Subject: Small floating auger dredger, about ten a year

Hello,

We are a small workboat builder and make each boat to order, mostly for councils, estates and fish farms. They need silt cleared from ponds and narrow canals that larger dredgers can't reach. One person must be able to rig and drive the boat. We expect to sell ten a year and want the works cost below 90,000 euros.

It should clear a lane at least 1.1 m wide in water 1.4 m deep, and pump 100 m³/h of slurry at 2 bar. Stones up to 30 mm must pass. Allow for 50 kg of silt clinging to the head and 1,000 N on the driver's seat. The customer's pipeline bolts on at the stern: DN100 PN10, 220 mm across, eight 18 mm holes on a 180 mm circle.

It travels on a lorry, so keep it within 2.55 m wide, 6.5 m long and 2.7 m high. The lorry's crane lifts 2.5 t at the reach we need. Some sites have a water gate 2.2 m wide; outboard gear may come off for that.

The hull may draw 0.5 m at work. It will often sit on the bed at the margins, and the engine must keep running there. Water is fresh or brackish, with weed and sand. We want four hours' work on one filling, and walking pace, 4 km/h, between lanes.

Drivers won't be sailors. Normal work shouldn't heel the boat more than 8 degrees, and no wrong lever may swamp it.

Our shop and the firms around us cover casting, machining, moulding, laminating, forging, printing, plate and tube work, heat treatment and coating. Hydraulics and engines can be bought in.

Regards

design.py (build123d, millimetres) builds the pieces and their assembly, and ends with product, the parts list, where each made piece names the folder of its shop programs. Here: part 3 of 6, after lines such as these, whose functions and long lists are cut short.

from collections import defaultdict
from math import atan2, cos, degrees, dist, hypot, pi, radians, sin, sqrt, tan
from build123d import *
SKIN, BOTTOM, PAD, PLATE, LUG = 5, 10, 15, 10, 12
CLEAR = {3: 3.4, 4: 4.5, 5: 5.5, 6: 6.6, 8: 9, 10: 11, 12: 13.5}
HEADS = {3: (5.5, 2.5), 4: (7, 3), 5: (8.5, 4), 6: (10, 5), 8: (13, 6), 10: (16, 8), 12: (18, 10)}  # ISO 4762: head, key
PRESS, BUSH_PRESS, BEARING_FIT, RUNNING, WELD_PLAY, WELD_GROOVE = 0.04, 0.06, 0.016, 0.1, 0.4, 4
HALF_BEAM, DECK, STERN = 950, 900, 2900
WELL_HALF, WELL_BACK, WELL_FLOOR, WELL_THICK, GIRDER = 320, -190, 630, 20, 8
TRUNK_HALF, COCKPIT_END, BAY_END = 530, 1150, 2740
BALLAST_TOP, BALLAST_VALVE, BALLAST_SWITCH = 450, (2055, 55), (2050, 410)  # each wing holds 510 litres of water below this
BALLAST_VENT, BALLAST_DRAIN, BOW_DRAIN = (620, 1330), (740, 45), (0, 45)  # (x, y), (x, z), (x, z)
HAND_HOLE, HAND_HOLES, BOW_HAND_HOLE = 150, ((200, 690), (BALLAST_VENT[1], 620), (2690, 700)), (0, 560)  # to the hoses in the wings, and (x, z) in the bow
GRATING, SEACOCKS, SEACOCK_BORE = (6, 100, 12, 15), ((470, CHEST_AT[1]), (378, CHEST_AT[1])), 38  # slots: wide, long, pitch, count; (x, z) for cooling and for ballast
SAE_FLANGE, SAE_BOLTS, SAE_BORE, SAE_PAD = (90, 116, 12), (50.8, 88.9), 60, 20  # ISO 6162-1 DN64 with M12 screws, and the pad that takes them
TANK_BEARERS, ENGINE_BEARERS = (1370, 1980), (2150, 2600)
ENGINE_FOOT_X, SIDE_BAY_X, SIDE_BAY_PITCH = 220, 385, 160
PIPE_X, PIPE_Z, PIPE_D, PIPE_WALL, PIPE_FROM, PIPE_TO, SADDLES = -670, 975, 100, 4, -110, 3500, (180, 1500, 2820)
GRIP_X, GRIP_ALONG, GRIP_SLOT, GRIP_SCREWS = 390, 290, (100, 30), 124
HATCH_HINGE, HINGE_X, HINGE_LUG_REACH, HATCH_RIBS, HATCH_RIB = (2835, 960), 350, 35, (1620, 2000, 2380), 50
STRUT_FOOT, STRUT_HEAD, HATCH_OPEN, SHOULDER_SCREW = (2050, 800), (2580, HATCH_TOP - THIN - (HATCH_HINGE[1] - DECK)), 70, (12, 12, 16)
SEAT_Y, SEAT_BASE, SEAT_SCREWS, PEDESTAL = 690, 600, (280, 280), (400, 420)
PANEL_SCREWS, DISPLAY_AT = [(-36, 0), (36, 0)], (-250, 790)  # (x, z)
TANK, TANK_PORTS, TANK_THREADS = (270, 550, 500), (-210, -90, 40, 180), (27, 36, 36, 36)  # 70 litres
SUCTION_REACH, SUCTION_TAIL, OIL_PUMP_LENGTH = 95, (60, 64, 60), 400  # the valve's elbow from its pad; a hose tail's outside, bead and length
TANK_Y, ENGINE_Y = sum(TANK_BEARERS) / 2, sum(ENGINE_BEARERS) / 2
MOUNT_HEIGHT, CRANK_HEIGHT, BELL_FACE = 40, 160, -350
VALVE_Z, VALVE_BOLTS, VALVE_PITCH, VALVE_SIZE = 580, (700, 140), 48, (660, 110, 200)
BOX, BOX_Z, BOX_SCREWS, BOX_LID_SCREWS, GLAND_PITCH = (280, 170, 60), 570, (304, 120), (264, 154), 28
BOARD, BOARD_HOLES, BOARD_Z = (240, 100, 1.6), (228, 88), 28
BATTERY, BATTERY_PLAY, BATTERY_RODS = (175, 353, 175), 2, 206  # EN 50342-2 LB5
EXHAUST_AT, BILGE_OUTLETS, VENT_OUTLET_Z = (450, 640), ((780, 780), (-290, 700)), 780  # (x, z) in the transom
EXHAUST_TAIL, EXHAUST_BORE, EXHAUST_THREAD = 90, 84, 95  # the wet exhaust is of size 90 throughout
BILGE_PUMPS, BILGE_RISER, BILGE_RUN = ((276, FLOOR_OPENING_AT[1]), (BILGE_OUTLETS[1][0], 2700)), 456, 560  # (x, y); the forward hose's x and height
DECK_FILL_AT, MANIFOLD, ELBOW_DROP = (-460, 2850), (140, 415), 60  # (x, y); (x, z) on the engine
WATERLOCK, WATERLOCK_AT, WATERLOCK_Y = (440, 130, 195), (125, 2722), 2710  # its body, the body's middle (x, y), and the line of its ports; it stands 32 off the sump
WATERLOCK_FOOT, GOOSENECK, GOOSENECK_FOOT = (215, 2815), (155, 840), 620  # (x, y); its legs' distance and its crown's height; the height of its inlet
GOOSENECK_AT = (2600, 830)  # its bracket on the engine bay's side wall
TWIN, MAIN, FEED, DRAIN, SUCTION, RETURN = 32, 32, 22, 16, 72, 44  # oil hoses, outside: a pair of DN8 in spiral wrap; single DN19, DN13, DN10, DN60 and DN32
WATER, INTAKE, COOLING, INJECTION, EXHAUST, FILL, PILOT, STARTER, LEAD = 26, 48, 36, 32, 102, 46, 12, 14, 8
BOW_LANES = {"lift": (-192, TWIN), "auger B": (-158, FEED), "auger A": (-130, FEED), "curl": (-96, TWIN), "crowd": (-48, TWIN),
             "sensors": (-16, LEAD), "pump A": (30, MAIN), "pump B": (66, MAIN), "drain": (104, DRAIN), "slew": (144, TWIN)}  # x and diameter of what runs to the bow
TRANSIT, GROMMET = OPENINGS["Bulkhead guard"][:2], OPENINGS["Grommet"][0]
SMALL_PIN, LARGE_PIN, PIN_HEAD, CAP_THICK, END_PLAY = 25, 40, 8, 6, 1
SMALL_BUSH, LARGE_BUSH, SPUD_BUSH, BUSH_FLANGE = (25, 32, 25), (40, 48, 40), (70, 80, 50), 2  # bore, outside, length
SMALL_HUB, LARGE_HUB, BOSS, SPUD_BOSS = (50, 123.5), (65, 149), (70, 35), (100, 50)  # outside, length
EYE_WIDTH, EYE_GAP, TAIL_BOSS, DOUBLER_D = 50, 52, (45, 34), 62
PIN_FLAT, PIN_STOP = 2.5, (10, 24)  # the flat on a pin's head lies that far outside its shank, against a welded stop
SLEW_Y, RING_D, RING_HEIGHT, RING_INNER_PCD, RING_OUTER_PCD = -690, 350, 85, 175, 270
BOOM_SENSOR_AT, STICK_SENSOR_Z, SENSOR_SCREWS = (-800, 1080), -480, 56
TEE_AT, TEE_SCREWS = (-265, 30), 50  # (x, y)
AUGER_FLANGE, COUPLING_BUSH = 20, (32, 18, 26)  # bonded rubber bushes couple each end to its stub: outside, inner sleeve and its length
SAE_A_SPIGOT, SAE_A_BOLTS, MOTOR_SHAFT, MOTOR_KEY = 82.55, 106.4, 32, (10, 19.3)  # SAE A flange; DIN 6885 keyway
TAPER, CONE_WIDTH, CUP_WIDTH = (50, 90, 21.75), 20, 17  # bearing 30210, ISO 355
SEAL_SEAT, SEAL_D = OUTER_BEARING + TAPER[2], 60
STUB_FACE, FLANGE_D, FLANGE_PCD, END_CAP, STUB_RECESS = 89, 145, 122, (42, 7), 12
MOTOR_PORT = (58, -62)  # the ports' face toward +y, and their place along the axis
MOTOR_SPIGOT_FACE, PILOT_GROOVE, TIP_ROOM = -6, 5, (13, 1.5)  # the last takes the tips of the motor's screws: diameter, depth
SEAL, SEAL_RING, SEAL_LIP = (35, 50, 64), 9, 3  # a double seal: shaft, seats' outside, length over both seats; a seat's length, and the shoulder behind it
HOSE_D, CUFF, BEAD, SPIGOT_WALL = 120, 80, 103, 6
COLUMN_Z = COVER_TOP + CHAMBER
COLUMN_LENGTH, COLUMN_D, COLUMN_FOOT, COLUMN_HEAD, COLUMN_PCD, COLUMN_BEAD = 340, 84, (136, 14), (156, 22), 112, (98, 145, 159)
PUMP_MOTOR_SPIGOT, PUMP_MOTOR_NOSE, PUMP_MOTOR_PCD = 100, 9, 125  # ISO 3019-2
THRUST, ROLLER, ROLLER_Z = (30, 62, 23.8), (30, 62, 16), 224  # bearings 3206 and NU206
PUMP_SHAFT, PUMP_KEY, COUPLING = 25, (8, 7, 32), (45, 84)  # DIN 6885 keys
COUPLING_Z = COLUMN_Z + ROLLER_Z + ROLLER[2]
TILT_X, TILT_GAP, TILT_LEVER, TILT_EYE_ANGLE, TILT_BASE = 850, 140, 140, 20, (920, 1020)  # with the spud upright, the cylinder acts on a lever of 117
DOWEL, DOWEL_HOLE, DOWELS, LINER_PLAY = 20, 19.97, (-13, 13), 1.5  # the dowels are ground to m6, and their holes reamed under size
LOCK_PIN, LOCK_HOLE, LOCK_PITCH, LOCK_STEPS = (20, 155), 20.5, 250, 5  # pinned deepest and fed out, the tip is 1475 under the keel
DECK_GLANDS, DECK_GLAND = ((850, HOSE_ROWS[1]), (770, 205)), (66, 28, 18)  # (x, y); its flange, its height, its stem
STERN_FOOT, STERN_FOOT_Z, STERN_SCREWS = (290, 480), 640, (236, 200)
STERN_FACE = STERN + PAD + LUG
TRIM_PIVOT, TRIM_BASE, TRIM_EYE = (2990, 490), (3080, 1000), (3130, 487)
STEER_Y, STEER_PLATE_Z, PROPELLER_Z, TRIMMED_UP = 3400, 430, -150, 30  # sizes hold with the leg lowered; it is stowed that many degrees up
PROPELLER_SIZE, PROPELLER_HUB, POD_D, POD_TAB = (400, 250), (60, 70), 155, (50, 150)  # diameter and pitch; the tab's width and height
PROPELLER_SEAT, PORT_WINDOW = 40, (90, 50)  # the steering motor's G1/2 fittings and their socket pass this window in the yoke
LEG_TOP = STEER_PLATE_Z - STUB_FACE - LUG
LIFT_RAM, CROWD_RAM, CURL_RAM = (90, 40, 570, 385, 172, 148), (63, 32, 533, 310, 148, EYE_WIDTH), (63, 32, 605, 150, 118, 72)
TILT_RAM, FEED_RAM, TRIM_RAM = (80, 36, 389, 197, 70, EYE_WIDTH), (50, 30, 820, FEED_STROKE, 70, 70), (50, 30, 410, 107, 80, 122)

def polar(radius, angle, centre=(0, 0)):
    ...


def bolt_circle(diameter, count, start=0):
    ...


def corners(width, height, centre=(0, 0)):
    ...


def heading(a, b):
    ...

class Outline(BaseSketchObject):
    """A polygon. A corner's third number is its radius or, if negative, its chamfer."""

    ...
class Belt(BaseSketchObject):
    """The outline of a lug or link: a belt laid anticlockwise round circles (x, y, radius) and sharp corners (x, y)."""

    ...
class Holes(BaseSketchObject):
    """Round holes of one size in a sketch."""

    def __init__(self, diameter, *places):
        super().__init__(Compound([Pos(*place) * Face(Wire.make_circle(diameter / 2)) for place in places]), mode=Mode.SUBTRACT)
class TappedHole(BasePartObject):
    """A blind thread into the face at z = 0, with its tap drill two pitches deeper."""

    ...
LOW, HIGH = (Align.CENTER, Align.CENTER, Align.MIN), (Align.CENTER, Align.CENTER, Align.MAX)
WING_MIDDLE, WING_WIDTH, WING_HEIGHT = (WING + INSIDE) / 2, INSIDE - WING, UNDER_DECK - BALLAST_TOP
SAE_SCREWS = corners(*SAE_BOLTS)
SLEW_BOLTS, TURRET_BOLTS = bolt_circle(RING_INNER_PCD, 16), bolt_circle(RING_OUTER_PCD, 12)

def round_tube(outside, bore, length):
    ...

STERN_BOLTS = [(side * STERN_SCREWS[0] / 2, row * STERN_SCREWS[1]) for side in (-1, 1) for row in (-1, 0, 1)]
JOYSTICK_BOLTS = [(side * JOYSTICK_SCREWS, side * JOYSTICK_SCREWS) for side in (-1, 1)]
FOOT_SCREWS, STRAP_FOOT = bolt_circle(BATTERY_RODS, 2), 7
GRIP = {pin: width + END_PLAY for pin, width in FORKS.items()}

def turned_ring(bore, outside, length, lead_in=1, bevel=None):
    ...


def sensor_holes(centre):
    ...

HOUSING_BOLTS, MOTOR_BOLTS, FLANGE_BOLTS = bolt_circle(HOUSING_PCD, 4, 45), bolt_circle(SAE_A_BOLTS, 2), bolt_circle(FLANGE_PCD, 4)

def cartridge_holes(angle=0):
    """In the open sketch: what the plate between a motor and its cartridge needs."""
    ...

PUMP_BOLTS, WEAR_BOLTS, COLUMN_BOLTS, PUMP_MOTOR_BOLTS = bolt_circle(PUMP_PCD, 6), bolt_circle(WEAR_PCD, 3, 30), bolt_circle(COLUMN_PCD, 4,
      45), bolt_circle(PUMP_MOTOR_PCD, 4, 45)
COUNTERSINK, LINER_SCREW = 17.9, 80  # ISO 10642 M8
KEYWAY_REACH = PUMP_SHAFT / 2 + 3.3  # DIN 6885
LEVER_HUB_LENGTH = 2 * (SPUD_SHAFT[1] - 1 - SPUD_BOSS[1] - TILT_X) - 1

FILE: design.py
def make_lever_hub():
    blank = turned_ring(SPUD_BUSH[0], SPUD_BOSS[0], LEVER_HUB_LENGTH)
    with BuildPart() as tube:
        add(blank)
        with Locations(*(Pos(0, 0, LEVER_HUB_LENGTH / 2 + z) * Rot(0, 90, 0) for z in DOWELS)):
            Hole(DOWEL_HOLE / 2)
    return tube.part


def make_lever_plate():
    with BuildPart() as plate:
        with BuildSketch():
            Belt((0, 0, 65), (TILT_LEVER, 0, 32))
            Holes(SPUD_BOSS[0] + WELD_PLAY, (0, 0))
            Holes(SMALL_PIN, (TILT_LEVER, 0))
        extrude(amount=LUG)
    return plate.part


# ======================================================================== stern drive

def make_stern_foot():
    with BuildPart() as foot:
        with BuildSketch():
            RectangleRounded(*STERN_FOOT, 10)
            Holes(CLEAR[10], *STERN_BOLTS)
        extrude(amount=LUG)
    return foot.part


def make_stern_cheek():
    with BuildPart() as cheek:
        with BuildSketch():
            Belt((STERN_FACE, STERN_FOOT_Z - STERN_FOOT[1] / 2 + 15), (*TRIM_PIVOT, 55), (3020, 700), (*TRIM_BASE, 32),
                  (STERN_FACE, STERN_FOOT_Z + STERN_FOOT[1] / 2 - 15))
            Holes(BOSS[0] + WELD_PLAY, TRIM_PIVOT)
            Holes(SMALL_PIN, TRIM_BASE)
        extrude(amount=PLATE)
    return cheek.part


def make_yoke_arm():
    seat, ports = STEER_PLATE_Z + LUG, STEER_PLATE_Z - MOTOR_PORT[1]
    with BuildPart() as arm:
        with BuildSketch():
            Belt((*TRIM_PIVOT, TRIM_PIVOT[1] - seat), (STEER_Y + 75, seat), (STEER_Y + 26, ports, 49))
            with Locations((STEER_Y, ports)):
                SlotOverall(*PORT_WINDOW, mode=Mode.SUBTRACT)
            Holes(LARGE_HUB[0] + WELD_PLAY, TRIM_PIVOT)
            Holes(SMALL_PIN, TRIM_EYE)
        extrude(amount=PLATE)
    return arm.part


def make_steering_plate():
    with BuildPart() as plate:
        with BuildSketch():
            Outline((-90, -90, 15), (150, -90, 15), (150, 90, 15), (-90, 90, 15))
            cartridge_holes()
        extrude(amount=LUG)
    return plate.part


def make_leg_flange():
    with BuildPart() as flange:
        with BuildSketch():
            Circle(FLANGE_D / 2)
            Holes(CLEAR[10], *FLANGE_BOLTS)
        extrude(amount=LUG)
    return flange.part


def make_leg_fin():  # edge on to the flow, and slotted over the pod's tab
    top, foot, half = LEG_TOP - PROPELLER_Z, POD_D / 2 + 5, FLANGE_D / 2 - 8
    with BuildPart() as fin:
        with BuildSketch():
            Outline((-45, foot, 15), (45, foot, 15), (half, top), (-half, top))
            Rectangle(LUG + WELD_PLAY, 2 * POD_TAB[1], mode=Mode.SUBTRACT)
        extrude(amount=PAD)
    return fin.part


def make_pod_plate():
    with BuildPart() as plate:
        with BuildSketch():
            Belt((0, 0, POD_D / 2), (POD_TAB[1], -POD_TAB[0] / 2), (POD_TAB[1], POD_TAB[0] / 2))
            cartridge_holes()
        extrude(amount=LUG)
    return plate.part


PROPELLER_KEY_Z, PROPELLER_SHAFT_END = PROPELLER_SEAT + 24, PROPELLER_SEAT + PROPELLER_HUB[1] - 1


def make_propeller_shaft():  # its spigot centres it in the stub shaft
    spigot, flange, neck, seat = (END_CAP[0] - RUNNING) / 2, FLANGE_D / 2, 20, PUMP_SHAFT / 2 - 0.01
    with BuildPart() as shaft:
        with BuildSketch(Plane.XZ):
            Outline((0, -4), (spigot, -4, -0.5), (spigot, 0), (flange, 0, -1), (flange, LUG, -1), (neck, LUG, 3), (neck, PROPELLER_SEAT, -1),
                    (seat, PROPELLER_SEAT), (seat, PROPELLER_SHAFT_END, -1), (0, PROPELLER_SHAFT_END))
        revolve(axis=Axis.Z)
        with BuildSketch(Plane.YZ.offset(PUMP_SHAFT / 2 - 4)):
            with Locations((0, PROPELLER_KEY_Z)):
                SlotOverall(PUMP_KEY[2], PUMP_KEY[0], rotation=90)
        extrude(amount=PUMP_KEY[1], mode=Mode.SUBTRACT)
        with Locations(FLANGE_BOLTS):
            Hole(CLEAR[10] / 2)
        with Locations((0, 0, PROPELLER_SHAFT_END)):
            TappedHole(10, 20)
    return shaft.part


# ======================================================================== bought parts

def make_screw(size, length):
    head, key = HEADS[size]
    with BuildPart() as screw:
        with BuildSketch(Plane.XZ):
            Outline((0, -length), (size / 2, -length, -0.4), (size / 2, 0), (head / 2, 0), (head / 2, size, -size / 12), (0, size))
        revolve(axis=Axis.Z)
        with BuildSketch(Plane.XY.offset(size)):
            RegularPolygon(key / 2, 6, major_radius=False)
        extrude(amount=-0.55 * size, mode=Mode.SUBTRACT)
    return screw.part


def make_hex_bolt(length):
    with BuildPart() as bolt:
        with BuildSketch():
            RegularPolygon(8, 6, major_radius=False)
        extrude(amount=6.4)
        Cylinder(5, length, align=HIGH)
    return bolt.part


def make_liner_screw():
    with BuildPart() as screw:
        with BuildSketch(Plane.XZ):
            Outline((0, -LINER_SCREW), (4, -LINER_SCREW, -0.8), (4, 4 - COUNTERSINK / 2), (COUNTERSINK / 2, 0), (0, 0))
        revolve(axis=Axis.Z)
        with BuildSketch():
            RegularPolygon(2.5, 6, major_radius=False)
        extrude(amount=-3.5, mode=Mode.SUBTRACT)
    return screw.part


def taper_plug(flats, section):
    """A hexagon on a self-sealing M10 stem; section is what stands above the hexagon."""
    with BuildPart() as plug:
        with BuildSketch(Plane.XZ):
            Outline((0, -8), (5, -8), *section)
        revolve(axis=Axis.Z)
        with BuildSketch():
            RegularPolygon(flats / 2, 6, major_radius=False)
        extrude(amount=5)
    return plug.part


def make_grease_nipple():
    return taper_plug(11, [(5, 5), (2.5, 8), (3.25, 10.5), (2, 13), (0, 13)])


def make_taper_plug():
    return taper_plug(14, [(5, 5), (0, 5)])


def make_coupling_bush():
    outside, sleeve, length = COUPLING_BUSH
    with BuildPart() as bush:
        Cylinder(sleeve / 2, length, align=LOW)
        with Locations((0, 0, length / 2)):
            Cylinder((outside + BUSH_PRESS) / 2, AUGER_FLANGE)
        Hole(5.1)
    return bush.part


def make_lock_pin():
    diameter, length = LOCK_PIN
    with BuildPart() as pin:
        with BuildSketch(Plane.XZ):
            Outline((0, -length), (diameter / 2, -length, -2), (diameter / 2, 0), (15, 0), (15, 6), (9, 10), (9, 22), (19, 28), (19, 36, 3), (6, 36), (6, 41), (0, 41))
        revolve(axis=Axis.Z)
    return pin.part


def make_propeller():
    (diameter, pitch), (hub_d, length) = PROPELLER_SIZE, PROPELLER_HUB
    with BuildPart() as blade:
        for share, chord, thickness in ((0.11, 44, 13), (0.35, 105, 11), (0.6, 150, 8), (0.85, 125, 5), (0.99, 45, 3)):
            radius = share * diameter / 2
            with BuildSketch(Plane.YZ.offset(radius)):
                with Locations((0, length / 2)):
                    Ellipse(chord / 2, thickness / 2, rotation=degrees(atan2(pitch, 2 * pi * radius)))
        loft()
    with BuildPart() as propeller:
        Cylinder(hub_d / 2, length, align=LOW)
        with PolarLocations(0, 3, 60):
            add(blade.part)
        Hole(PUMP_SHAFT / 2)
        with Locations((KEYWAY_REACH / 2, 0, 0)):
            Box(KEYWAY_REACH, PUMP_KEY[0], length, align=LOW, mode=Mode.SUBTRACT)
    return propeller.part


def hex_nut(size, flats, height, collar=0):
    with BuildPart() as nut:
        with BuildSketch():
            RegularPolygon(flats / 2, 6, major_radius=False)
        extrude(amount=height)
        if collar:
            Cylinder(flats / 2 - 0.5, height + collar, align=LOW)
        Hole(size / 2)
    return nut.part


def make_lock_nut():
    return hex_nut(10, 16, 8.4, 3)


def make_grip_nut():
    return hex_nut(4, 7, 3.2, 1.8)


def make_small_skin_nut():
    return hex_nut(27, 38, 10)


def make_large_skin_nut():
    return hex_nut(50, 65, 12)


def make_dowel():
    with BuildPart() as dowel:
        Cylinder((DOWEL + BEARING_FIT) / 2, SPUD_BOSS[0], align=LOW)
        chamfer(dowel.edges().filter_by(GeomType.CIRCLE), 2)
    return dowel.part

def make_shoulder_screw():  # ISO 7379
    diameter, length, stem = SHOULDER_SCREW
    with BuildPart() as screw:
        with BuildSketch(Plane.XZ):
            Outline((0, -stem), (5, -stem, -0.6), (5, 0), (diameter / 2, 0), (diameter / 2, length), (9, length), (9, length + 9, -0.8), (0, length + 9))
        revolve(axis=Axis.Z)
        with BuildSketch(Plane.XY.offset(length + 9)):
            RegularPolygon(3, 6, major_radius=False)
        extrude(amount=-5, mode=Mode.SUBTRACT)
    return screw.part


def make_o_ring(bore, cord):
    with BuildPart() as ring:
        Torus((bore + cord) / 2, cord / 2)
    return ring.part


def make_end_cap():
    with BuildPart() as cap:
        Cylinder(END_CAP[0] / 2 + 0.15, END_CAP[1], align=LOW)
    return cap.part


def make_key():
    with BuildPart() as key:
        with BuildSketch():
            SlotOverall(PUMP_KEY[2], PUMP_KEY[0], rotation=90)
        extrude(amount=PUMP_KEY[1])
    return key.part


def make_taper_cone():
    return round_tube(71, TAPER[0], CONE_WIDTH)


def make_taper_cup():
    return round_tube(TAPER[1], 71.1, CUP_WIDTH)


def make_thrust_inner_ring():
    return round_tube(44, THRUST[0], THRUST[2])


def make_thrust_outer_ring():
    return round_tube(THRUST[1], 44.1, THRUST[2])


def make_roller_inner_ring():
    return round_tube(44, ROLLER[0], ROLLER[2])


def make_roller_outer_ring():
    return round_tube(ROLLER[1], 44.1, ROLLER[2])


def make_cassette_seal():
    return round_tube(TAPER[1], SEAL_D, 10)


def make_seal_seat():
    return round_tube(SEAL[1], SEAL[0] + 2, SEAL_RING)


def make_seal_bellows():  # one of two, back to back in the oil; the seats hold them at their working length
    return round_tube(SEAL[1] - 1, SEAL[0] - PRESS, SEAL[2] / 2 - SEAL_RING)


def make_shaft_nut():
    with BuildPart() as nut:
        with BuildSketch():
            Circle(35)
            Holes(TAPER[0], (0, 0))
            with PolarLocations(35, 4):
                Rectangle(5, 6, mode=Mode.SUBTRACT)
        extrude(amount=11)
    return nut.part


RAM_FLOOR, PISTON, RAM_PORT = 50, 35, (95, 36)  # the valve block: its place along the barrel, and its height


def ram_barrel(bore, rod, closed, stroke, base_width, eye_width):
    """A welded cylinder with its base eye on the x axis and a counterbalance valve toward +y."""
    outside, end, gland = bore / 2 + 5, closed - 45, RAM_FLOOR + PISTON + stroke
    with BuildPart() as barrel:
        with BuildSketch(Plane.XZ):
            Outline((0, 16), (18, 16), (18, 40), (outside, 44), (outside, end - 30), (outside + 2, end - 30), (outside + 2, end, -3),
                  (rod / 2 + 0.05, end), (rod / 2 + 0.05, gland), (bore / 2, gland), (bore / 2, RAM_FLOOR), (0, RAM_FLOOR))
        revolve(axis=Axis.Z)
        Cylinder(24, base_width, rotation=(0, 90, 0))
        with Locations((0, outside - 4 + RAM_PORT[1] / 2, RAM_PORT[0])):
            Box(36, RAM_PORT[1], 60)
        with Locations(Plane.YZ):
            Hole(SMALL_PIN / 2, base_width)
    return barrel.part


def ram_rod(bore, rod, closed, stroke, base_width, eye_width):
    """Its rod and piston, with the eye on the x axis."""
    foot = RAM_FLOOR - closed
    with BuildPart() as piston:
        with BuildSketch(Plane.XZ):
            Outline((0, foot), (bore / 2 - 0.05, foot), (bore / 2 - 0.05, foot + PISTON), (rod / 2, foot + PISTON), (rod / 2, -13), (0, -13))
        revolve(axis=Axis.Z)
        Cylinder(25, eye_width, rotation=(0, 90, 0))
        with Locations(Plane.YZ):
            Hole(SMALL_PIN / 2, eye_width)
    return piston.part


def make_lift_barrel():
    return ram_barrel(*LIFT_RAM)


def make_lift_rod():
    return ram_rod(*LIFT_RAM)


def make_crowd_barrel():
    return ram_barrel(*CROWD_RAM)


def make_crowd_rod():
    return ram_rod(*CROWD_RAM)


def make_curl_barrel():
    return ram_barrel(*CURL_RAM)


def make_curl_rod():
    return ram_rod(*CURL_RAM)


def make_tilt_barrel():
    return ram_barrel(*TILT_RAM)


def make_tilt_rod():
    return ram_rod(*TILT_RAM)


def make_feed_barrel():
    return ram_barrel(*FEED_RAM)


def make_feed_rod():
    return ram_rod(*FEED_RAM)


def make_trim_barrel():
    return ram_barrel(*TRIM_RAM)


def make_trim_rod():
    return ram_rod(*TRIM_RAM)


STRUT_OPEN = dist(STRUT_FOOT, polar(dist(HATCH_HINGE, STRUT_HEAD), heading(HATCH_HINGE, STRUT_HEAD) - HATCH_OPEN, HATCH_HINGE))
STRUT_ROD = 480


def make_strut_tube():
    gland = STRUT_OPEN - STRUT_ROD + 15
    with BuildPart() as tube:
        with BuildSketch(Plane.XZ):
            Outline((0, 8), (4.5, 8), (4.5, 45), (11, 48), (11, gland + 40), (5.05, gland + 40), (5.05, gland), (9, gland), (9, 55), (0, 55))
        revolve(axis=Axis.Z)
        Cylinder(11, PLATE, rotation=(0, 90, 0))
        with Locations(Plane.YZ):
            Hole(SHOULDER_SCREW[0] / 2 + 0.05, PLATE)
    return tube.part


def make_strut_rod():
    with BuildPart() as rod:
        with BuildSketch(Plane.XZ):
            Outline((0, -STRUT_ROD), (8.95, -STRUT_ROD), (8.95, 15 - STRUT_ROD), (5, 15 - STRUT_ROD), (5, -20), (4.5, -20), (4.5, -8), (0, -8))
        revolve(axis=Axis.Z)
        Cylinder(11, PLATE, rotation=(0, 90, 0))
        with Locations(Plane.YZ):
            Hole(SHOULDER_SCREW[0] / 2 + 0.05, PLATE)
    return rod.part


MOTOR_EAR = 13
MOTOR_LENGTH = {200: 156, 50: 136}  # by its cm3


def orbital_motor(length, sensor=0):
    face, end = -LUG - MOTOR_EAR, -LUG - length
    with BuildPart() as motor:
        with BuildSketch(Plane.XY.offset(face)):
            Belt((SAE_A_BOLTS / 2, 0, 14), (0, 0, 46), (-SAE_A_BOLTS / 2, 0, 14), (0, 0, 46))
            Holes(CLEAR[12], *MOTOR_BOLTS)
        extrude(amount=MOTOR_EAR)
        with BuildSketch(Plane.XY.offset(face)):
            RectangleRounded(80, 90, 22)
        extrude(amount=-66)
        with BuildSketch(Plane.XZ):
            Outline((0, end), (43, end, -5), (43, end + 26), (41, end + 28), (43, end + 30), (43, -96), (38, -92), (38, -LUG),
                  (SAE_A_SPIGOT / 2, -LUG), (SAE_A_SPIGOT / 2, MOTOR_SPIGOT_FACE), (0, MOTOR_SPIGOT_FACE))
        revolve(axis=Axis.Z)
        if sensor:
            with Locations((0, 0, end)):
                Cylinder(22, sensor, align=HIGH)
        with BuildSketch(Plane.XY.offset(end)):  # the end cover's bolts
            with PolarLocations(30, 7):
                RegularPolygon(6.5, 6, major_radius=False, rotation=30)
        extrude(amount=-6)
        with Locations((0, MOTOR_PORT[0] - 10, MOTOR_PORT[1])):
            Box(56, 20, 44)
        with BuildSketch(Plane.XZ):
            Outline((0, -80.1), (25.1, -80.1), (25.1, -29.9), (MOTOR_SHAFT / 2 + 0.05, -29.9), (MOTOR_SHAFT / 2 + 0.05, 0), (0, 0))
        revolve(axis=Axis.Z, mode=Mode.SUBTRACT)
    return motor.part


def make_auger_motor():
    return orbital_motor(MOTOR_LENGTH[200])


def make_steering_motor():
    return orbital_motor(MOTOR_LENGTH[200], 24)


def make_propeller_motor():
    return orbital_motor(MOTOR_LENGTH[50])


def make_orbital_shaft():
    radius = MOTOR_SHAFT / 2 - 0.01
    with BuildPart() as shaft:
        with BuildSketch(Plane.XZ):
            Outline((0, -80), (25, -80), (25, -30), (radius, -30), (radius, 46, -1), (0, 46))
        revolve(axis=Axis.Z)
        with Locations((MOTOR_KEY[1] / 2, 0, 4)):
            Box(MOTOR_KEY[1] - 0.6, MOTOR_KEY[0] - 0.02, 40, align=LOW)
    return shaft.part


PUMP_PORTS = [(x, -62, 178) for x in (-10, 64)]


def make_pump_motor():
    with BuildPart() as motor:
        with BuildSketch(Plane.XZ):
            Outline((0, -PUMP_MOTOR_NOSE), (PUMP_MOTOR_SPIGOT / 2 - 0.02, -PUMP_MOTOR_NOSE), (PUMP_MOTOR_SPIGOT / 2 - 0.02, 0), (76, 0),
                  (76, 16, -2), (50, 16), (47, 60), (52, 85, 10), (30, 110), (0, 110))
        revolve(axis=Axis.Z)
        with Locations(Pos(0, 0, 70) * Rot(0, 16, 0)):
            Cone(45, 54, 85, align=LOW)
        with BuildSketch(Plane.XY.offset(135)):
            with Locations((27, 0)):
                RectangleRounded(136, 84, 28)
        extrude(amount=42)
        with Locations(*((x, -12, z - 14) for x, y, z in PUMP_PORTS)):  # SAE 3/4 flanges with their four bolts
            Box(62, 56, 28, align=LOW)
            with Locations((0, 0, 28)):
                with GridLocations(46, 38, 2, 2):
                    Cylinder(7.5, 9, align=LOW)
        with Locations(*(Pos(*port) * Rot(-90, 0, 0) for port in PUMP_PORTS)):
            Cylinder(13, 25, align=LOW)
        with Locations(PUMP_MOTOR_BOLTS):
            Hole(CLEAR[10] / 2, 17)
        with BuildSketch(Plane.XZ):
            Outline((0, -10), (16.05, -10), (16.05, 9.9), (25.1, 9.9), (25.1, 60.1), (0, 60.1))
        revolve(axis=Axis.Z, mode=Mode.SUBTRACT)
    return motor.part


def make_pump_motor_shaft():
    radius, shoulder = PUMP_SHAFT / 2 - 0.01, COUPLING_Z + COUPLING[1] + 0.3 - COLUMN_Z - COLUMN_LENGTH
    with BuildPart() as shaft:
        with BuildSketch(Plane.XZ):
            Outline((0, -56), (radius, -56, -1), (radius, shoulder), (16, shoulder), (16, 10), (25, 10), (25, 60), (0, 60))
        revolve(axis=Axis.Z)
        with Locations((KEYWAY_REACH / 2, 0, -53)):
            Box(KEYWAY_REACH - 0.6, PUMP_KEY[0] - 0.02, PUMP_KEY[2], align=LOW)
    return shaft.part


SLEW_HUB, SLEW_PORT = 62, (235, 205, 82)


def make_slew_housing():
    with BuildPart() as housing:
        with BuildSketch(Plane.XZ):
            Outline((60, 0), (RING_D / 2, 0), (RING_D / 2, RING_HEIGHT - 6, -3), (160, RING_HEIGHT - 6), (160, 12), (105, 12), (105, 35), (111, 41),
                  (105, 47), (105, SLEW_HUB), (60, SLEW_HUB))
        revolve(axis=Axis.Z)
        with BuildSketch(Plane.YZ.offset(-130)):  # worm and its motor
            with Locations((SLEW_PORT[1], SLEW_PORT[2] / 2)):
                RectangleRounded(86, SLEW_PORT[2], 24)
        extrude(amount=420)
        with Locations(SLEW_BOLTS):
            Hole(CLEAR[12] / 2)
    return housing.part


def make_slew_ring():
    with BuildPart() as ring:
        with BuildSketch(Plane.XZ):
            Outline((105.05, 12.5), (159.5, 12.5), (159.5, RING_HEIGHT), (105.05, RING_HEIGHT), (105.05, 47), (111.05, 41), (105.05, 35))
        revolve(axis=Axis.Z)
        with Locations(*((*place, RING_HEIGHT) for place in TURRET_BOLTS)):
            Hole(6, 26)
    return ring.part


ENGINE_FEET = corners(2 * ENGINE_FOOT_X, ENGINE_BEARERS[1] - ENGINE_BEARERS[0])
OIL_PUMP_BOLTS = bolt_circle(146, 2)  # SAE B flange, spigot 101.6
BELL = Plane((0, BELL_FACE, CRANK_HEIGHT), (1, 0, 0), (0, -1, 0))


def make_engine():
    with BuildPart() as engine:
        with BuildSketch(Plane.XZ.offset(240)):  # sump, crankcase, head and rocker cover
            Outline((-90, -25, 15), (90, -25, 15), (130, 70), (135, 240, 20), (95, 300), (95, 480, 8), (65, 485), (65, 550, 25), (-65, 550, 25),
                  (-65, 485), (-95, 480, 8), (-95, 300), (-135, 240, 20), (-130, 70))
        extrude(amount=-490)
        with BuildSketch(BELL):
            Circle(110)
        with BuildSketch(BELL.offset(BELL_FACE + 240)):
            Circle(178)
        loft()
        for y in (ENGINE_FEET[0][1], ENGINE_FEET[1][1]):
            with BuildSketch(Plane.XZ.offset(-y)):
                Outline((-250, 0), (250, 0), (250, PLATE), (185, PLATE), (120, 110), (-120, 110), (-185, PLATE), (-250, PLATE))
            extrude(amount=25, both=True)
        with Locations(Pos(MANIFOLD[0], 20, MANIFOLD[1]) * Rot(90, 0, 0)):  # heat exchanger and wet manifold
            Cylinder(65, 440)
            Cylinder(40, WATERLOCK_Y - ENGINE_Y - 20, align=HIGH)
        with Locations((MANIFOLD[0], WATERLOCK_Y - ENGINE_Y, MANIFOLD[1] - ELBOW_DROP)):  # the elbow where the raw water joins the exhaust
            Cylinder(EXHAUST_TAIL / 2, ELBOW_DROP + 50, align=LOW)
        with Locations(Pos(-148, 170, 340) * Rot(90, 0, 0), Pos(-175, -110, 215) * Rot(90, 0, 0)):  # alternator and starter
            Cylinder(58, 160)
        with Locations(Pos(-130, -130, 480) * Rot(90, 0, 0)):  # air cleaner
            Cylinder(68, 200)
        with Locations(Pos(0, 265, CRANK_HEIGHT) * Rot(90, 0, 0), Pos(0, 265, 370) * Rot(90, 0, 0)):  # pulleys
            Cylinder(65, 30)
        with Locations(ENGINE_FEET):
            Hole(CLEAR[10] / 2, PLATE + 1)
        with Locations(BELL):
            Hole(50.8, 10)
            Hole(11.1, 45)
            with Locations(OIL_PUMP_BOLTS):
                Hole(6, 25)
    return engine.part


def make_engine_mount():
    with BuildPart() as mount:
        Cylinder(28, MOUNT_HEIGHT, align=LOW)
        Cylinder(5, PAD - 1, align=HIGH)
        with Locations((0, 0, MOUNT_HEIGHT)):
            Hole(5, 14)
    return mount.part


def hose_tail(outside, bead, length, bore):
    """A fitting's beaded tail, standing on z = 0."""
    with BuildPart() as tail:
        with BuildSketch(Plane.XZ):
            Outline((bore / 2, 0), (outside / 2, 0), (outside / 2, length - 10), (bead / 2, length - 8), (outside / 2, length), (bore / 2, length))
        revolve(axis=Axis.Z)
    return tail.part


def make_oil_pump():
    tail = hose_tail(*SUCTION_TAIL, SAE_BORE - 6)
    with BuildPart() as pump:
        with BuildSketch():
            Belt((73, 0, 16), (0, 0, 60), (-73, 0, 16), (0, 0, 60))
            Holes(CLEAR[12], *OIL_PUMP_BOLTS)
        extrude(amount=PAD)
        Cylinder(50.75, 9, align=HIGH)
        Cylinder(11.1, 41, align=HIGH)
        with BuildSketch():
            RectangleRounded(96, 110, 30)
        extrude(amount=OIL_PUMP_LENGTH)
        with Locations((0, 0, 90), (0, 0, 260)):
            Box(120, 150, 135, align=LOW)
        with Locations((0, 0, OIL_PUMP_LENGTH)):  # the suction port of both halves
            add(tail)
    return pump.part


SECTIONS = [(k - 6) * VALVE_PITCH for k in range(13)]


def make_valve_bank():
    length, depth, height = VALVE_SIZE
    with BuildPart() as bank:
        Box(length, height, depth, align=LOW)
        with BuildSketch():
            Rectangle(VALVE_BOLTS[0] + 30, VALVE_BOLTS[1] + 30)
            Holes(CLEAR[10], *corners(*VALVE_BOLTS))
        extrude(amount=PAD)
        Box(len(SECTIONS) * VALVE_PITCH, height, 3, align=LOW, mode=Mode.SUBTRACT)  # it stands on its end plates
        with Locations(*((x, 0, depth) for x in SECTIONS)):  # CAN actuators
            Box(VALVE_PITCH - 6, 110, 60, align=LOW)
    return bank.part


def tank_fitting(thread, section, tube=None):
    """A round fitting with a male stem and a bonded seal; section is the part above the lid, tube (outside, bore, length) the part below."""
    with BuildPart() as fitting:
        with BuildSketch(Plane.XZ):
            Outline((0, -PLATE - 2), (thread / 2, -PLATE - 2), (thread / 2, 0), *section)
        revolve(axis=Axis.Z)
        if tube:
            Cylinder(tube[0] / 2, tube[2], align=HIGH)
            Cylinder(tube[1] / 2, tube[2], align=HIGH, mode=Mode.SUBTRACT)
    return fitting.part


def make_filler_cap():
    return tank_fitting(36, [(25, 0), (25, 20), (38, 24), (38, 65, 8), (0, 65)])


def make_return_filter():  # its drop tube ends far below the oil's surface
    return tank_fitting(36, [(25, 0), (25, 15), (50, 20), (50, 200, 10), (0, 200)], (33, 30, TANK[2] - 90))


def make_tank_elbow():
    return tank_fitting(36, [(27, 0), (27, 62, 10), (0, 62)])


def make_level_sender():
    return tank_fitting(36, [(25, 0), (25, 30, 3), (0, 30)], (24, 8, TANK[2] - 20))


def make_dip_pipe():
    body = tank_fitting(27, [(20, 0), (20, 15), (15, 15), (15, 40), (0, 40)], (24, 10, TANK[2] - 20))
    with BuildPart() as pipe:
        add(body)
        with Locations((0, -17, 22)):  # the lever of its cock, open
            Box(12, 8, 50, align=LOW)
        Hole(5)
    return pipe.part


def make_float_switch():
    return tank_fitting(27, [(19, 0), (19, 20, 3), (0, 20)], (22, 16, 80))


def make_hose_nipple():
    body = tank_fitting(27, [(19, 0), (19, 10), (12, 10), (12, 40), (0, 40)])
    with BuildPart() as nipple:
        add(body)
        Hole(9.5)
    return nipple.part


def sae_flange():
    """In the open part: the flange by which a valve is screwed to its pad. The O-ring in its face comes with it."""
    with BuildSketch() as flange:
        RectangleRounded(*SAE_FLANGE[:2], 14)
        Holes(CLEAR[12], *SAE_SCREWS)
    extrude(flange.sketch, SAE_FLANGE[2])


SUCTION_ELBOW = 36


def make_suction_valve():  # a butterfly valve, with an elbow toward -x
    bore = SAE_BORE - 6
    tail = hose_tail(*SUCTION_TAIL, bore)
    with BuildPart() as valve:
        sae_flange()
        Cylinder(SUCTION_ELBOW, SUCTION_REACH, align=LOW)
        with Locations((0, 0, SUCTION_REACH)):
            Sphere(SUCTION_ELBOW + 2)
        with Locations(outlet := Pos(0, 0, SUCTION_REACH) * Rot(0, -90, 0)):
            Cylinder(SUCTION_ELBOW - 3, SUCTION_ELBOW + 4, align=LOW)
        with Locations(outlet * Pos(0, 0, SUCTION_ELBOW + 4)):
            add(tail)
        with Locations((0, SUCTION_ELBOW + 3, 40)):  # its lever, open
            Box(18, 12, 90, align=LOW)
        Cylinder(bore / 2, SUCTION_REACH + 20, align=LOW, mode=Mode.SUBTRACT)
        with Locations(outlet):
            Cylinder(bore / 2 - 1, SUCTION_ELBOW + 10, align=LOW, mode=Mode.SUBTRACT)
    return valve.part


INTAKE_COCK = 125


def make_seacock():
    tail = hose_tail(SEACOCK_BORE + 4, SEACOCK_BORE + 7, 45, SEACOCK_BORE)
    with BuildPart() as cock:
        sae_flange()
        Cylinder(34, INTAKE_COCK - 45, align=LOW)
        with Locations((0, 0, INTAKE_COCK - 45)):
            add(tail)
        with Locations((0, 38, 40)):  # its lever, open
            Box(18, 12, 90, align=LOW)
        Hole(SEACOCK_BORE / 2)
    return cock.part


def make_screw_plug():
    with BuildPart() as plug:
        Cylinder(13.5, PAD, align=HIGH)
        Cylinder(17.5, 4, align=LOW)
        with BuildSketch():
            RegularPolygon(11, 6, major_radius=False)
        extrude(amount=14)
    return plug.part


SEACOCK_TOP = 90


def make_ball_valve():
    with BuildPart() as cock:
        with BuildSketch(Plane.XZ):
            Outline((9.5, -PAD), (13.5, -PAD), (13.5, 0), (19, 0), (19, 12), (26, 16), (26, 62), (13, 66), (13, SEACOCK_TOP), (9.5, SEACOCK_TOP))
        revolve(axis=Axis.Z)
        with Locations((-30, 0, 30)):  # its lever, open
            Box(10, 18, 80, align=LOW)
    return cock.part


def make_anode():
    with BuildPart() as anode:
        Box(200, 25, 4, align=LOW)
        with BuildSketch():
            SlotOverall(140, 70)
        extrude(amount=30, taper=10)
    return anode.part


def skin_fitting(thread, bore):
    with BuildPart() as fitting:
        with BuildSketch(Plane.XZ):
            Outline((bore / 2, -60), (thread / 2 - 1.5, -60), (thread / 2 - 1.5, -30), (thread / 2, -30), (thread / 2, 0), (thread / 2 + 12, 0),
                  (thread / 2 + 12, 6, 4), (bore / 2, 6))
        revolve(axis=Axis.Z)
    return fitting.part


def make_small_skin_fitting():
    return skin_fitting(27, 19)


def make_exhaust_outlet():
    return skin_fitting(EXHAUST_THREAD, EXHAUST_BORE)


def make_exhaust_nut():
    with BuildPart() as nut:
        with BuildSketch():
            Circle(EXHAUST_THREAD / 2 + 14)
            Holes(EXHAUST_THREAD, (0, 0))
            with PolarLocations(EXHAUST_THREAD / 2 + 14, 4):
                Rectangle(8, 10, mode=Mode.SUBTRACT)
        extrude(amount=12)
    return nut.part


def make_deck_gland():
    flange, height, stem = DECK_GLAND
    with BuildPart() as gland:
        with BuildSketch(Plane.XZ):
            Outline((21, -stem), (25, -stem), (25, 0), (flange / 2, 0), (flange / 2, 5), (27, 5), (27, height, 6), (TWIN / 2, height), (TWIN / 2, 10), (21, 10))
        revolve(axis=Axis.Z)
    return gland.part


def make_deck_fill():
    body = skin_fitting(50, 38)
    with BuildPart() as fill:
        add(body)
        Cylinder(26, 12, align=LOW)
    return fill.part


BATTERY_POSTS = [(-55, y, BATTERY[2] + 15) for y in (-140, 140)]


def make_battery():
    with BuildPart() as battery:
        with BuildSketch():
            RectangleRounded(*BATTERY[:2], 8)
        extrude(amount=BATTERY[2])
        with Locations(BATTERY_POSTS):
            Cylinder(9, 15, align=HIGH)
    return battery.part


def make_terminal_fuse():
    with BuildPart() as fuse:
        Box(34, 34, 40, align=LOW)
        Cylinder(9, 15, align=LOW, mode=Mode.SUBTRACT)
    return fuse.part


def strap_foot():
    """In the open part: the foot by which a unit is screwed to a tray or pad."""
    with BuildSketch() as foot:
        SlotCenterToCenter(BATTERY_RODS, 34)
        Holes(CLEAR[8], *FOOT_SCREWS)
    extrude(foot.sketch, STRAP_FOOT)


def wall_plate(width, height):
    """In the open part: the plate by which a unit is screwed to a wall or console."""
    with BuildSketch() as plate:
        RectangleRounded(width, height, 6)
        Holes(CLEAR[5], *PANEL_SCREWS)
    extrude(plate.sketch, 7)


COOLER_PORT_Z, COOLER_OIL, COOLER_WATER = 160, 125, 190


def make_oil_cooler():
    with BuildPart() as cooler:
        strap_foot()
        Box(50, 30, 50, align=LOW)
        with Locations(Pos(0, 0, 85) * Rot(90, 0, 0)):
            Cylinder(54, 440)
        for y, diameter in ((COOLER_OIL, RETURN), (COOLER_WATER, COOLING)):
            with Locations((0, -y, COOLER_PORT_Z), (0, y, COOLER_PORT_Z)):
                Cylinder(diameter / 2, 40, align=HIGH)
    return cooler.part


BALLAST_PORTS = [(x, -55, 105) for x in (0, -45, -80)]  # from the sea, to the right wing, to the left wing


def make_ballast_pump():
    with BuildPart() as pump:
        strap_foot()
        with Locations((0, -30, 0)):
            Box(120, 80, 20, align=LOW)
        with Locations(Pos(0, BALLAST_PORTS[0][1], 48) * Rot(0, 90, 0)):
            Cylinder(40, 200)
        with Locations(BALLAST_PORTS):
            Cylinder(WATER / 2, 30, align=HIGH)
    return pump.part


WATERLOCK_TOP = BOTTOM + WATERLOCK[2] + 45
EXHAUST_RISER = EXHAUST_AT[0] - GOOSENECK[0]


def make_waterlock():
    with BuildPart() as lock:
        strap_foot()
        with Locations((0, -20, 0)):
            Box(120, 40, 20, align=LOW)
        with BuildSketch(Plane.XY.offset(-PAD)):
            with Locations((WATERLOCK_AT[0] - WATERLOCK_FOOT[0], WATERLOCK_AT[1] - WATERLOCK_FOOT[1])):
                RectangleRounded(*WATERLOCK[:2], 30)
        extrude(amount=WATERLOCK[2])
        with Locations(*((x - WATERLOCK_FOOT[0], WATERLOCK_Y - WATERLOCK_FOOT[1]) for x in (MANIFOLD[0], EXHAUST_RISER))):
            Cylinder(EXHAUST_TAIL / 2, WATERLOCK_TOP - BOTTOM - PAD, align=LOW)
    return lock.part


GOOSENECK_ELBOW, GOOSENECK_TAIL = 50, 85  # the radius of its elbow, and how far its outlet ends aft of its legs


def make_gooseneck():  # its bracket lies on z = 0, its own y points up and its x ahead
    span, near = GOOSENECK[0], TRUNK_HALF - EXHAUST_AT[0]
    crown, inlet, outlet = (z - GOOSENECK_AT[1] for z in (GOOSENECK[1], GOOSENECK_FOOT, EXHAUST_AT[1]))
    legs, spring = GOOSENECK_AT[0] - WATERLOCK_Y, crown - span / 2
    with BuildPart() as neck:
        wall_plate(88, 80)
        with BuildSketch(Plane.XZ.offset(18)):
            Outline((-20, 0), (20, 0), (legs + 25, near + 20), (legs, near + 20), (legs, near - 10))
        extrude(amount=20)
        with BuildLine() as way:
            Line((legs, inlet, near + span), (legs, spring, near + span))
            ThreePointArc((legs, spring, near + span), (legs, crown, near + span / 2), (legs, spring, near))
            Line((legs, spring, near), (legs, outlet + GOOSENECK_ELBOW, near))
            TangentArc((legs, outlet + GOOSENECK_ELBOW, near), (legs - GOOSENECK_ELBOW, outlet, near), tangent=(0, -1, 0))
            Line((legs - GOOSENECK_ELBOW, outlet, near), (legs - GOOSENECK_TAIL, outlet, near))
        for diameter, mode in ((EXHAUST_TAIL, Mode.ADD), (EXHAUST_BORE, Mode.SUBTRACT)):
            with BuildSketch(Plane((legs, inlet, near + span), (1, 0, 0), (0, 1, 0))):
                Circle(diameter / 2)
            sweep(path=way.line, mode=mode)
    return neck.part


STRAINER_PORTS, SIPHON_PORTS = [(x, -170, 75) for x in (-32, 32)], [(x, -42, 20) for x in (-19, 19)]


def make_strainer():  # its lid lies above the waterline
    with BuildPart() as strainer:
        wall_plate(88, 40)
        with Locations((0, -25, 0)):
            Box(40, 90, 30, align=LOW)
        with Locations(Pos(0, -80, STRAINER_PORTS[0][2]) * Rot(90, 0, 0)):
            Cylinder(66, 120)
        with Locations(*(Pos(*port) * Rot(-90, 0, 0) for port in STRAINER_PORTS)):
            Cylinder(SEACOCK_BORE / 2, 35, align=LOW)
    return strainer.part


def make_siphon_breaker():
    with BuildPart() as breaker:
        wall_plate(88, 40)
        Box(58, 30, 36, align=LOW)
        with Locations(*(Pos(*port) * Rot(-90, 0, 0) for port in SIPHON_PORTS)):
            Cylinder(INJECTION / 2 - 3.5, 40, align=LOW)
    return breaker.part


def make_bilge_pump():
    with BuildPart() as pump:
        strap_foot()
        Cylinder(36, 110, align=LOW)
    return pump.part


def make_main_switch():
    with BuildPart() as switch:
        with BuildSketch():
            RectangleRounded(88, 66, 8)
            Holes(CLEAR[5], *PANEL_SCREWS)
        extrude(amount=7)
        Cylinder(25, 45, align=HIGH)
        Cylinder(24, 18, align=LOW)
        Box(14, 56, 38, align=LOW)
    return switch.part


def make_heel_switch():
    with BuildPart() as switch:
        wall_plate(88, 66)
        Cylinder(25, 45, align=HIGH)
        Cylinder(11, 20, align=LOW)  # its override button
    return switch.part


def make_fuse_holder():
    with BuildPart() as holder:
        wall_plate(88, 60)
        Box(56, 60, 40, align=LOW)
    return holder.part


GLANDS = [Pos((k - 3.5) * GLAND_PITCH, -BOX[1] / 2, BOARD_Z + 7) * Rot(90, 0, 0) for k in range(8)]


def make_controller_box():
    with BuildPart() as box:
        with BuildSketch():
            RectangleRounded(*BOX[:2], 8)
        extrude(amount=BOX[2])
        with BuildSketch():
            RectangleRounded(BOX_SCREWS[0] + 18, BOX_SCREWS[1] + 18, 6)
            Holes(CLEAR[5], *corners(*BOX_SCREWS))
        extrude(amount=7)
        with BuildSketch(Plane.XY.offset(4)):
            Rectangle(BOX[0] - 8, BOX[1] - 8)
            Holes(14, *corners(*BOX_LID_SCREWS))
        extrude(amount=BOX[2], mode=Mode.SUBTRACT)
        with Locations(corners(*BOARD_HOLES)):
            Cylinder(3.2, BOARD_Z, align=LOW)
        with Locations(*((*place, BOARD_Z) for place in corners(*BOARD_HOLES))):
            Hole(1.5, 10)
        with Locations(*((*place, BOX[2]) for place in corners(*BOX_LID_SCREWS))):
            Hole(2, 14)
        with Locations(GLANDS):
            Hole(8, 5)
    return box.part


def make_controller_lid():
    with BuildPart() as lid:
        with BuildSketch():
            RectangleRounded(*BOX[:2], 8)
            Holes(CLEAR[4], *corners(*BOX_LID_SCREWS))
        extrude(amount=4)
    return lid.part


def make_gland():
    with BuildPart() as gland:
        with BuildSketch(Plane.XZ):
            Outline((0, -8), (8, -8), (8, 0), (7.6, 0), (7.6, 5.5), (10.6, 5.5), (10.6, 19), (7.6, 25), (0, 25))
        revolve(axis=Axis.Z)
        with BuildSketch():
            RegularPolygon(9.5, 6, major_radius=False)
        extrude(amount=3.5)
        Hole(5)
    return gland.part


def make_seat():
    with BuildPart() as seat:
        with BuildSketch(Plane.YZ):
            Outline((-230, 0, 15), (270, 0, 40), (350, 555, 45), (245, 565, 45), (175, 125, 25), (-250, 145, 50))
        extrude(amount=230, both=True)
        with BuildSketch(Plane.XZ):
            Outline((-225, -10), (225, -10), (225, 250, 200), (208, 556, 80), (-208, 556, 80), (-225, 250, 200))
        extrude(amount=400, both=True, mode=Mode.INTERSECT)
        with BuildSketch(Plane.YZ):  # the fold between cushion and backrest
            with Locations((178, 150)):
                Circle(22)
        extrude(amount=230, both=True, mode=Mode.SUBTRACT)
        with Locations(corners(*SEAT_SCREWS)):
            Hole(4, 16)
    return seat.part


def make_joystick():
    with BuildPart() as joystick:
        with BuildSketch():
            RectangleRounded(92, 92, 8)
            Holes(CLEAR[5], *JOYSTICK_BOLTS)
        extrude(amount=7)
        with BuildSketch(Plane.XZ):
            Outline((0, -65), (30, -65), (30, 7), (44, 7), (44, 30, 6), (34, 38), (39, 48, 4), (27, 58), (30, 68, 4), (11, 82), (11, 105),
                  (17, 125, 20), (17, 182, 12), (0, 182))
        revolve(axis=Axis.Z)
    return joystick.part


def panel_device(section):
    """A 22 mm panel device; section is what stands above the panel."""
    with BuildPart() as device:
        with BuildSketch(Plane.XZ):
            Outline((0, -45), (10, -45), (10, -10), (11, -10), (11, 0), *section)
        revolve(axis=Axis.Z)
    return device.part


def make_stop_button():
    return panel_device([(15, 0), (15, 10), (9, 10), (9, 20), (20, 22), (20, 34, 8), (0, 34)])


def make_key_switch():
    return panel_device([(15, 0), (15, 10, 2), (4, 10), (4, 30), (0, 30)])


def make_switch_panel():
    with BuildPart() as panel:
        wall_plate(190, 50)
        Cylinder(9, 30, align=HIGH)
        with Locations(*((52 + 16 * k, 0, 7) for k in range(3))):  # toggles
            Cylinder(6, 8, align=LOW)
            Cone(2, 3, 34, align=LOW)
        with Locations((-70, 0, 7), (0, 0, 7)):  # knobs
            Cone(15, 13, 16, align=LOW)
    return panel.part


def make_display():
    with BuildPart() as display:
        wall_plate(88, 40)
        with BuildSketch():
            with Locations((0, 50)):
                RectangleRounded(140, 80, 10)
        extrude(amount=35)
        with Locations((0, 50, 35)):
            Box(110, 60, 2, mode=Mode.SUBTRACT)
    return display.part


def make_hatch_grip():
    with BuildPart() as grip:
        with BuildSketch():
            SlotOverall(GRIP_SCREWS + 16, GRIP_SLOT[1] + 14)
            Holes(CLEAR[4], *bolt_circle(GRIP_SCREWS, 2))
        extrude(amount=3)
        with BuildSketch():
            SlotOverall(GRIP_SLOT[0] - 1, GRIP_SLOT[1] - 1)
        extrude(amount=-22)
        with BuildSketch(Plane.XY.offset(3)):
            SlotOverall(GRIP_SLOT[0] - 6, GRIP_SLOT[1] - 6)
        extrude(amount=-22, mode=Mode.SUBTRACT)
    return grip.part


def make_inclinometer():
    with BuildPart() as sensor:
        with BuildSketch():
            RectangleRounded(36, SENSOR_SCREWS + 14, 6)
            Holes(CLEAR[5], *sensor_holes((0, 0)))
        extrude(amount=7)
        Box(36, 40, 24, align=LOW)
    return sensor.part


def make_tee_block():
    with BuildPart() as block:
        with BuildSketch():
            RectangleRounded(TEE_SCREWS + 18, 34, 4)
            Holes(CLEAR[5], *bolt_circle(TEE_SCREWS, 2))
        extrude(amount=35)
        with Locations(bolt_circle(FEED + 2, 2)):
            Cylinder(7, 60, align=LOW)
    return block.part


def lining(length, width, wall, holes):
    """A rubber plug with a lip on each side of the plate, whose faces lie at z = 0 and z = wall; its holes are (x, long, wide)."""
    def shape(length, width):
        return SlotOverall(length, width) if length > width else Circle(width / 2)

    with BuildPart() as guard:
        for z, height, grown in ((-3, wall + 6, 0), (-3, 3, 3), (wall, 3, 3)):
            with BuildSketch(Plane.XY.offset(z)):
                shape(length + grown, width + grown)
            extrude(amount=height)
        for x, *size in holes:
            with BuildSketch(Plane.XY.offset(-3)):
                with Locations((x, 0)):
                    shape(*size)
            extrude(amount=wall + 6, mode=Mode.SUBTRACT)
    return guard.part


def make_edge_guard(length, width, wall):
    return lining(length, width, wall, [(0, length - 4, width - 4)])


def make_hand_hole_plug():
    return lining(HAND_HOLE, HAND_HOLE, SKIN, [])


def hose_transit(wall):
    return lining(*TRANSIT, wall, [(x, d, d) for x, d in BOW_LANES.values()])


def make_bulkhead_seal():  # keeps the bow watertight
    return hose_transit(SKIN)


def make_well_seal():
    return hose_transit(WELL_THICK)


def make_hose_cuff():
    return round_tube(HOSE_D, PIPE_D, CUFF)


def make_hose_clamp():
    with BuildPart() as clamp:
        Cylinder(HOSE_D / 2 + 2, 24, align=LOW)
        with Locations(Pos(0, HOSE_D / 2 + 7, 12) * Rot(0, 90, 0)):
            Cylinder(7, 56)
        Hole(HOSE_D / 2)
    return clamp.part


# ======================================================================== assembly, in the order in which it is built

PLACES, BODIES, JOINS, ORDER, PINS = defaultdict(list), defaultdict(list), [], [], {}
UP, DOWN, AFT, AHEAD, RIGHT, LEFT, SIDES = (0, 0, 1), (0, 0, -1), (0, 1, 0), (0, -1, 0), (1, 0, 0), (-1, 0, 0), (-1, 1)
HERE, FLIP = Location(), Rot(180, 0, 0)


def axes(origin, x_dir, z_dir):
    return Plane(origin, x_dir, z_dir).location


def normal(place):
    return tuple(Plane(place).z_dir)


def side_on(x, thickness=0, side=1, at=(0, 0), angle=0):
    """A piece drawn in (y, z) that begins at x and grows outward on that side."""
    return axes((x if side > 0 else -x - thickness, *at), (0, *polar(1, angle)), RIGHT)


def across(y, x=0, z=0):
    """A plate drawn in (x, z) whose aft face lies at y."""
    return axes((x, y, z), RIGHT, AHEAD)


def lengthwise(x, y, z):
    """A piece whose own z points aft."""
    return axes((x, y, z), RIGHT, AFT)


def toward(x, start, end, at=None, valve=1):
    """A cylinder's part at start (or at), whose own z points from start to end."""
    return axes((x, *(at or start)), (valve, 0, 0), (0, end[0] - start[0], end[1] - start[1]))

class Group:
    """What is built on one bench. Each call adds a step: the piece, its place in the group's frame, the way it comes from, how far, and what it is joined to."""

    def __init__(self, name, body, frame=HERE, steps=None):
        self.name, self.body, self.frame, self.steps = name, body, frame, [] if steps is None else steps

    def step(self, copies, come, travel, *then):
        way, *further = ((self.frame * Pos(*move)).position - self.frame.position for move in (come, *then))
        way = way.normalized()
        self.steps.append({"put": copies, "path": [list(way * travel), *map(list, further)]} if then else {"put": copies, "from": list(way), "travel": travel})

    def copy(self, piece, place, body=None):
        PLACES[piece].append(self.frame * place)
        BODIES[body or self.body].append(name := f"{piece}-{len(PLACES[piece])}")
        return name

    def put(self, piece, place=HERE, come=UP, travel=300, body=None, then=(), **joins):
        self.step([name := self.copy(piece, place, body)], come, travel, *then)
        JOINS.extend([name, other, kind] for kind, others in joins.items() for other in ([others] if isinstance(others, str) else others))
        return name

    def unit(self, fixed, moving, come=UP, travel=300):
        """The two parts of a bought unit, each as (piece, place, body)."""
        self.step(names := [self.copy(*fixed), self.copy(*moving)], come, travel)
        return names

    def fasten(self, piece, face, spots, travel, body=None, then=()):
        """Copies at the spots of a face, which come along its normal."""
        self.step([self.copy(piece, face * Pos(*spot), body) for spot in spots], normal(face), travel, *then)

    def sidle(self, piece, face, spots, travel, body=None, ways=None):
        """The same, but one by one and from the side (outward from the face's middle, if no ways are given), where something stands over them."""
        for k, spot in enumerate(spots):
            outward = (face * Pos(*spot)).position - face.position
            self.step([self.copy(piece, face * Pos(*spot), body)], normal(face), travel, *(ways[k] if ways else [tuple(3 * outward)]))

    def screws(self, size, length, face, spots=((0, 0),), body=None):
        self.fasten(f"Screw M{size}x{length}", face, spots, length + 2, body)

    def take(self, group, come=UP, travel=300, then=()):
        ORDER.append({"group": group.name, "steps": group.steps})
        self.step(["@" + group.name], come, travel, *then)

    def pin_stop(self, piece, at, plates, x=0, side=1, angle=-90):
        """Welds on the stop of a pin that will go in toward that side. Its place, and the angle at which the stop lies, are in the product's frame."""
        place, large = axes((x - side * GRIP[piece] / 2, *at), (0, *polar(1, angle)), (side, 0, 0)), piece in ("Fork pin", "Foot pin")
        reach = (LARGE_PIN if large else SMALL_PIN) / 2 + PIN_FLAT + WELD_PLAY + PIN_STOP[0] / 2
        self.put("Pin stop", self.frame.inverse() * place * Pos(reach, 0, END_PLAY / 2 - PIN_HEAD), (-side, 0, 0), 20, weld=plates[-side])
        PINS[x, at] = piece, "Large cap" if large else "Small cap", place, side, self.body

    def pin(self, at, x=0):
        """The pin whose stop stands there, with its cap, screw and grease nipple."""
        piece, cap, place, side, body = PINS[x, at]
        self.put(piece, place, (-side, 0, 0), GRIP[piece] + 2, body)
        self.put(cap, place * Pos(0, 0, GRIP[piece]), (side, 0, 0), 4, body)
        self.screws(10, 20, place * Pos(0, 0, GRIP[piece] + CAP_THICK), body=body)
        self.put("Grease nipple", place * Pos(0, 0, -PIN_HEAD) * FLIP, (-side, 0, 0), 10, body)

    def eye_bosses(self, plates, gap, at, x=0):
        """Two bosses inside a fork, with a cylinder's eye between them."""
        for side, plate in plates.items():
            self.put("Tail boss", Pos(x) * side_on(gap / 2 - TAIL_BOSS[1], TAIL_BOSS[1], side, at), UP, 100, weld=plate)

    def bushes(self, piece, size, hubs, length, at):
        for side, hub_copy in zip(SIDES, hubs):
            self.put(piece, axes((side * length / 2, *at), AFT, (-side, 0, 0)), (side, 0, 0), size[2] + 5, press=hub_copy)

    def guard(self, piece, place, plate):
        self.put(piece, place, normal(place), 15, snap=plate)

    def o_ring(self, piece, z, come, travel=12, body=None, at=(0, 0), on=()):
        """An O-ring in its recess, or stretched over the floor of a groove on that copy."""
        self.put(piece, Pos(*at, z), come, travel, body, press=on)

    def ram(self, kind, name, base, eye, come, travel, x=0, valve=1):
        return self.unit((f"{kind} barrel", toward(x, base, eye, valve=valve), f"{name} barrel"),
              (f"{kind} rod", toward(x, base, eye, eye, valve), f"{name} rod"), come, travel)


def in_wing(side, y):
    """A plate across a wing, whose own x points outboard."""
    return axes((side * WING_MIDDLE, y - SKIN * (side < 0), BALLAST_TOP), (side, 0, 0), (0, -side, 0))


def on_trunk(side, at):
    """On the engine bay's side wall, with its own y upward."""
    return axes((side * TRUNK_HALF, *at), (0, -side, 0), (-side, 0, 0))


def ballast_ports(side):
    """A ballast tank's valve and float switch in the engine bay, its vent in its top, and its winter drain in the transom."""
    return {"Ballast valve": on_trunk(side, BALLAST_VALVE) * Rot(0, 0, -90), "Float switch": on_trunk(side, BALLAST_SWITCH),
            "Hose nipple": Pos(side * BALLAST_VENT[0], BALLAST_VENT[1], BALLAST_TOP), "Screw plug": lengthwise(side * BALLAST_DRAIN[0], STERN, BALLAST_DRAIN[1])}


COOLING_PORT, BALLAST_PORT = (across(STERN - SKIN, *at) for at in SEACOCKS)
FROM_THE_HATCH = [(0, -300, 0), (0, 0, DECK)]  # the way of what lies under the aft deck
ON_THE_BOTTOM = [("Waterlock", WATERLOCK_FOOT), *(("Bilge pump", at) for at in BILGE_PUMPS)]
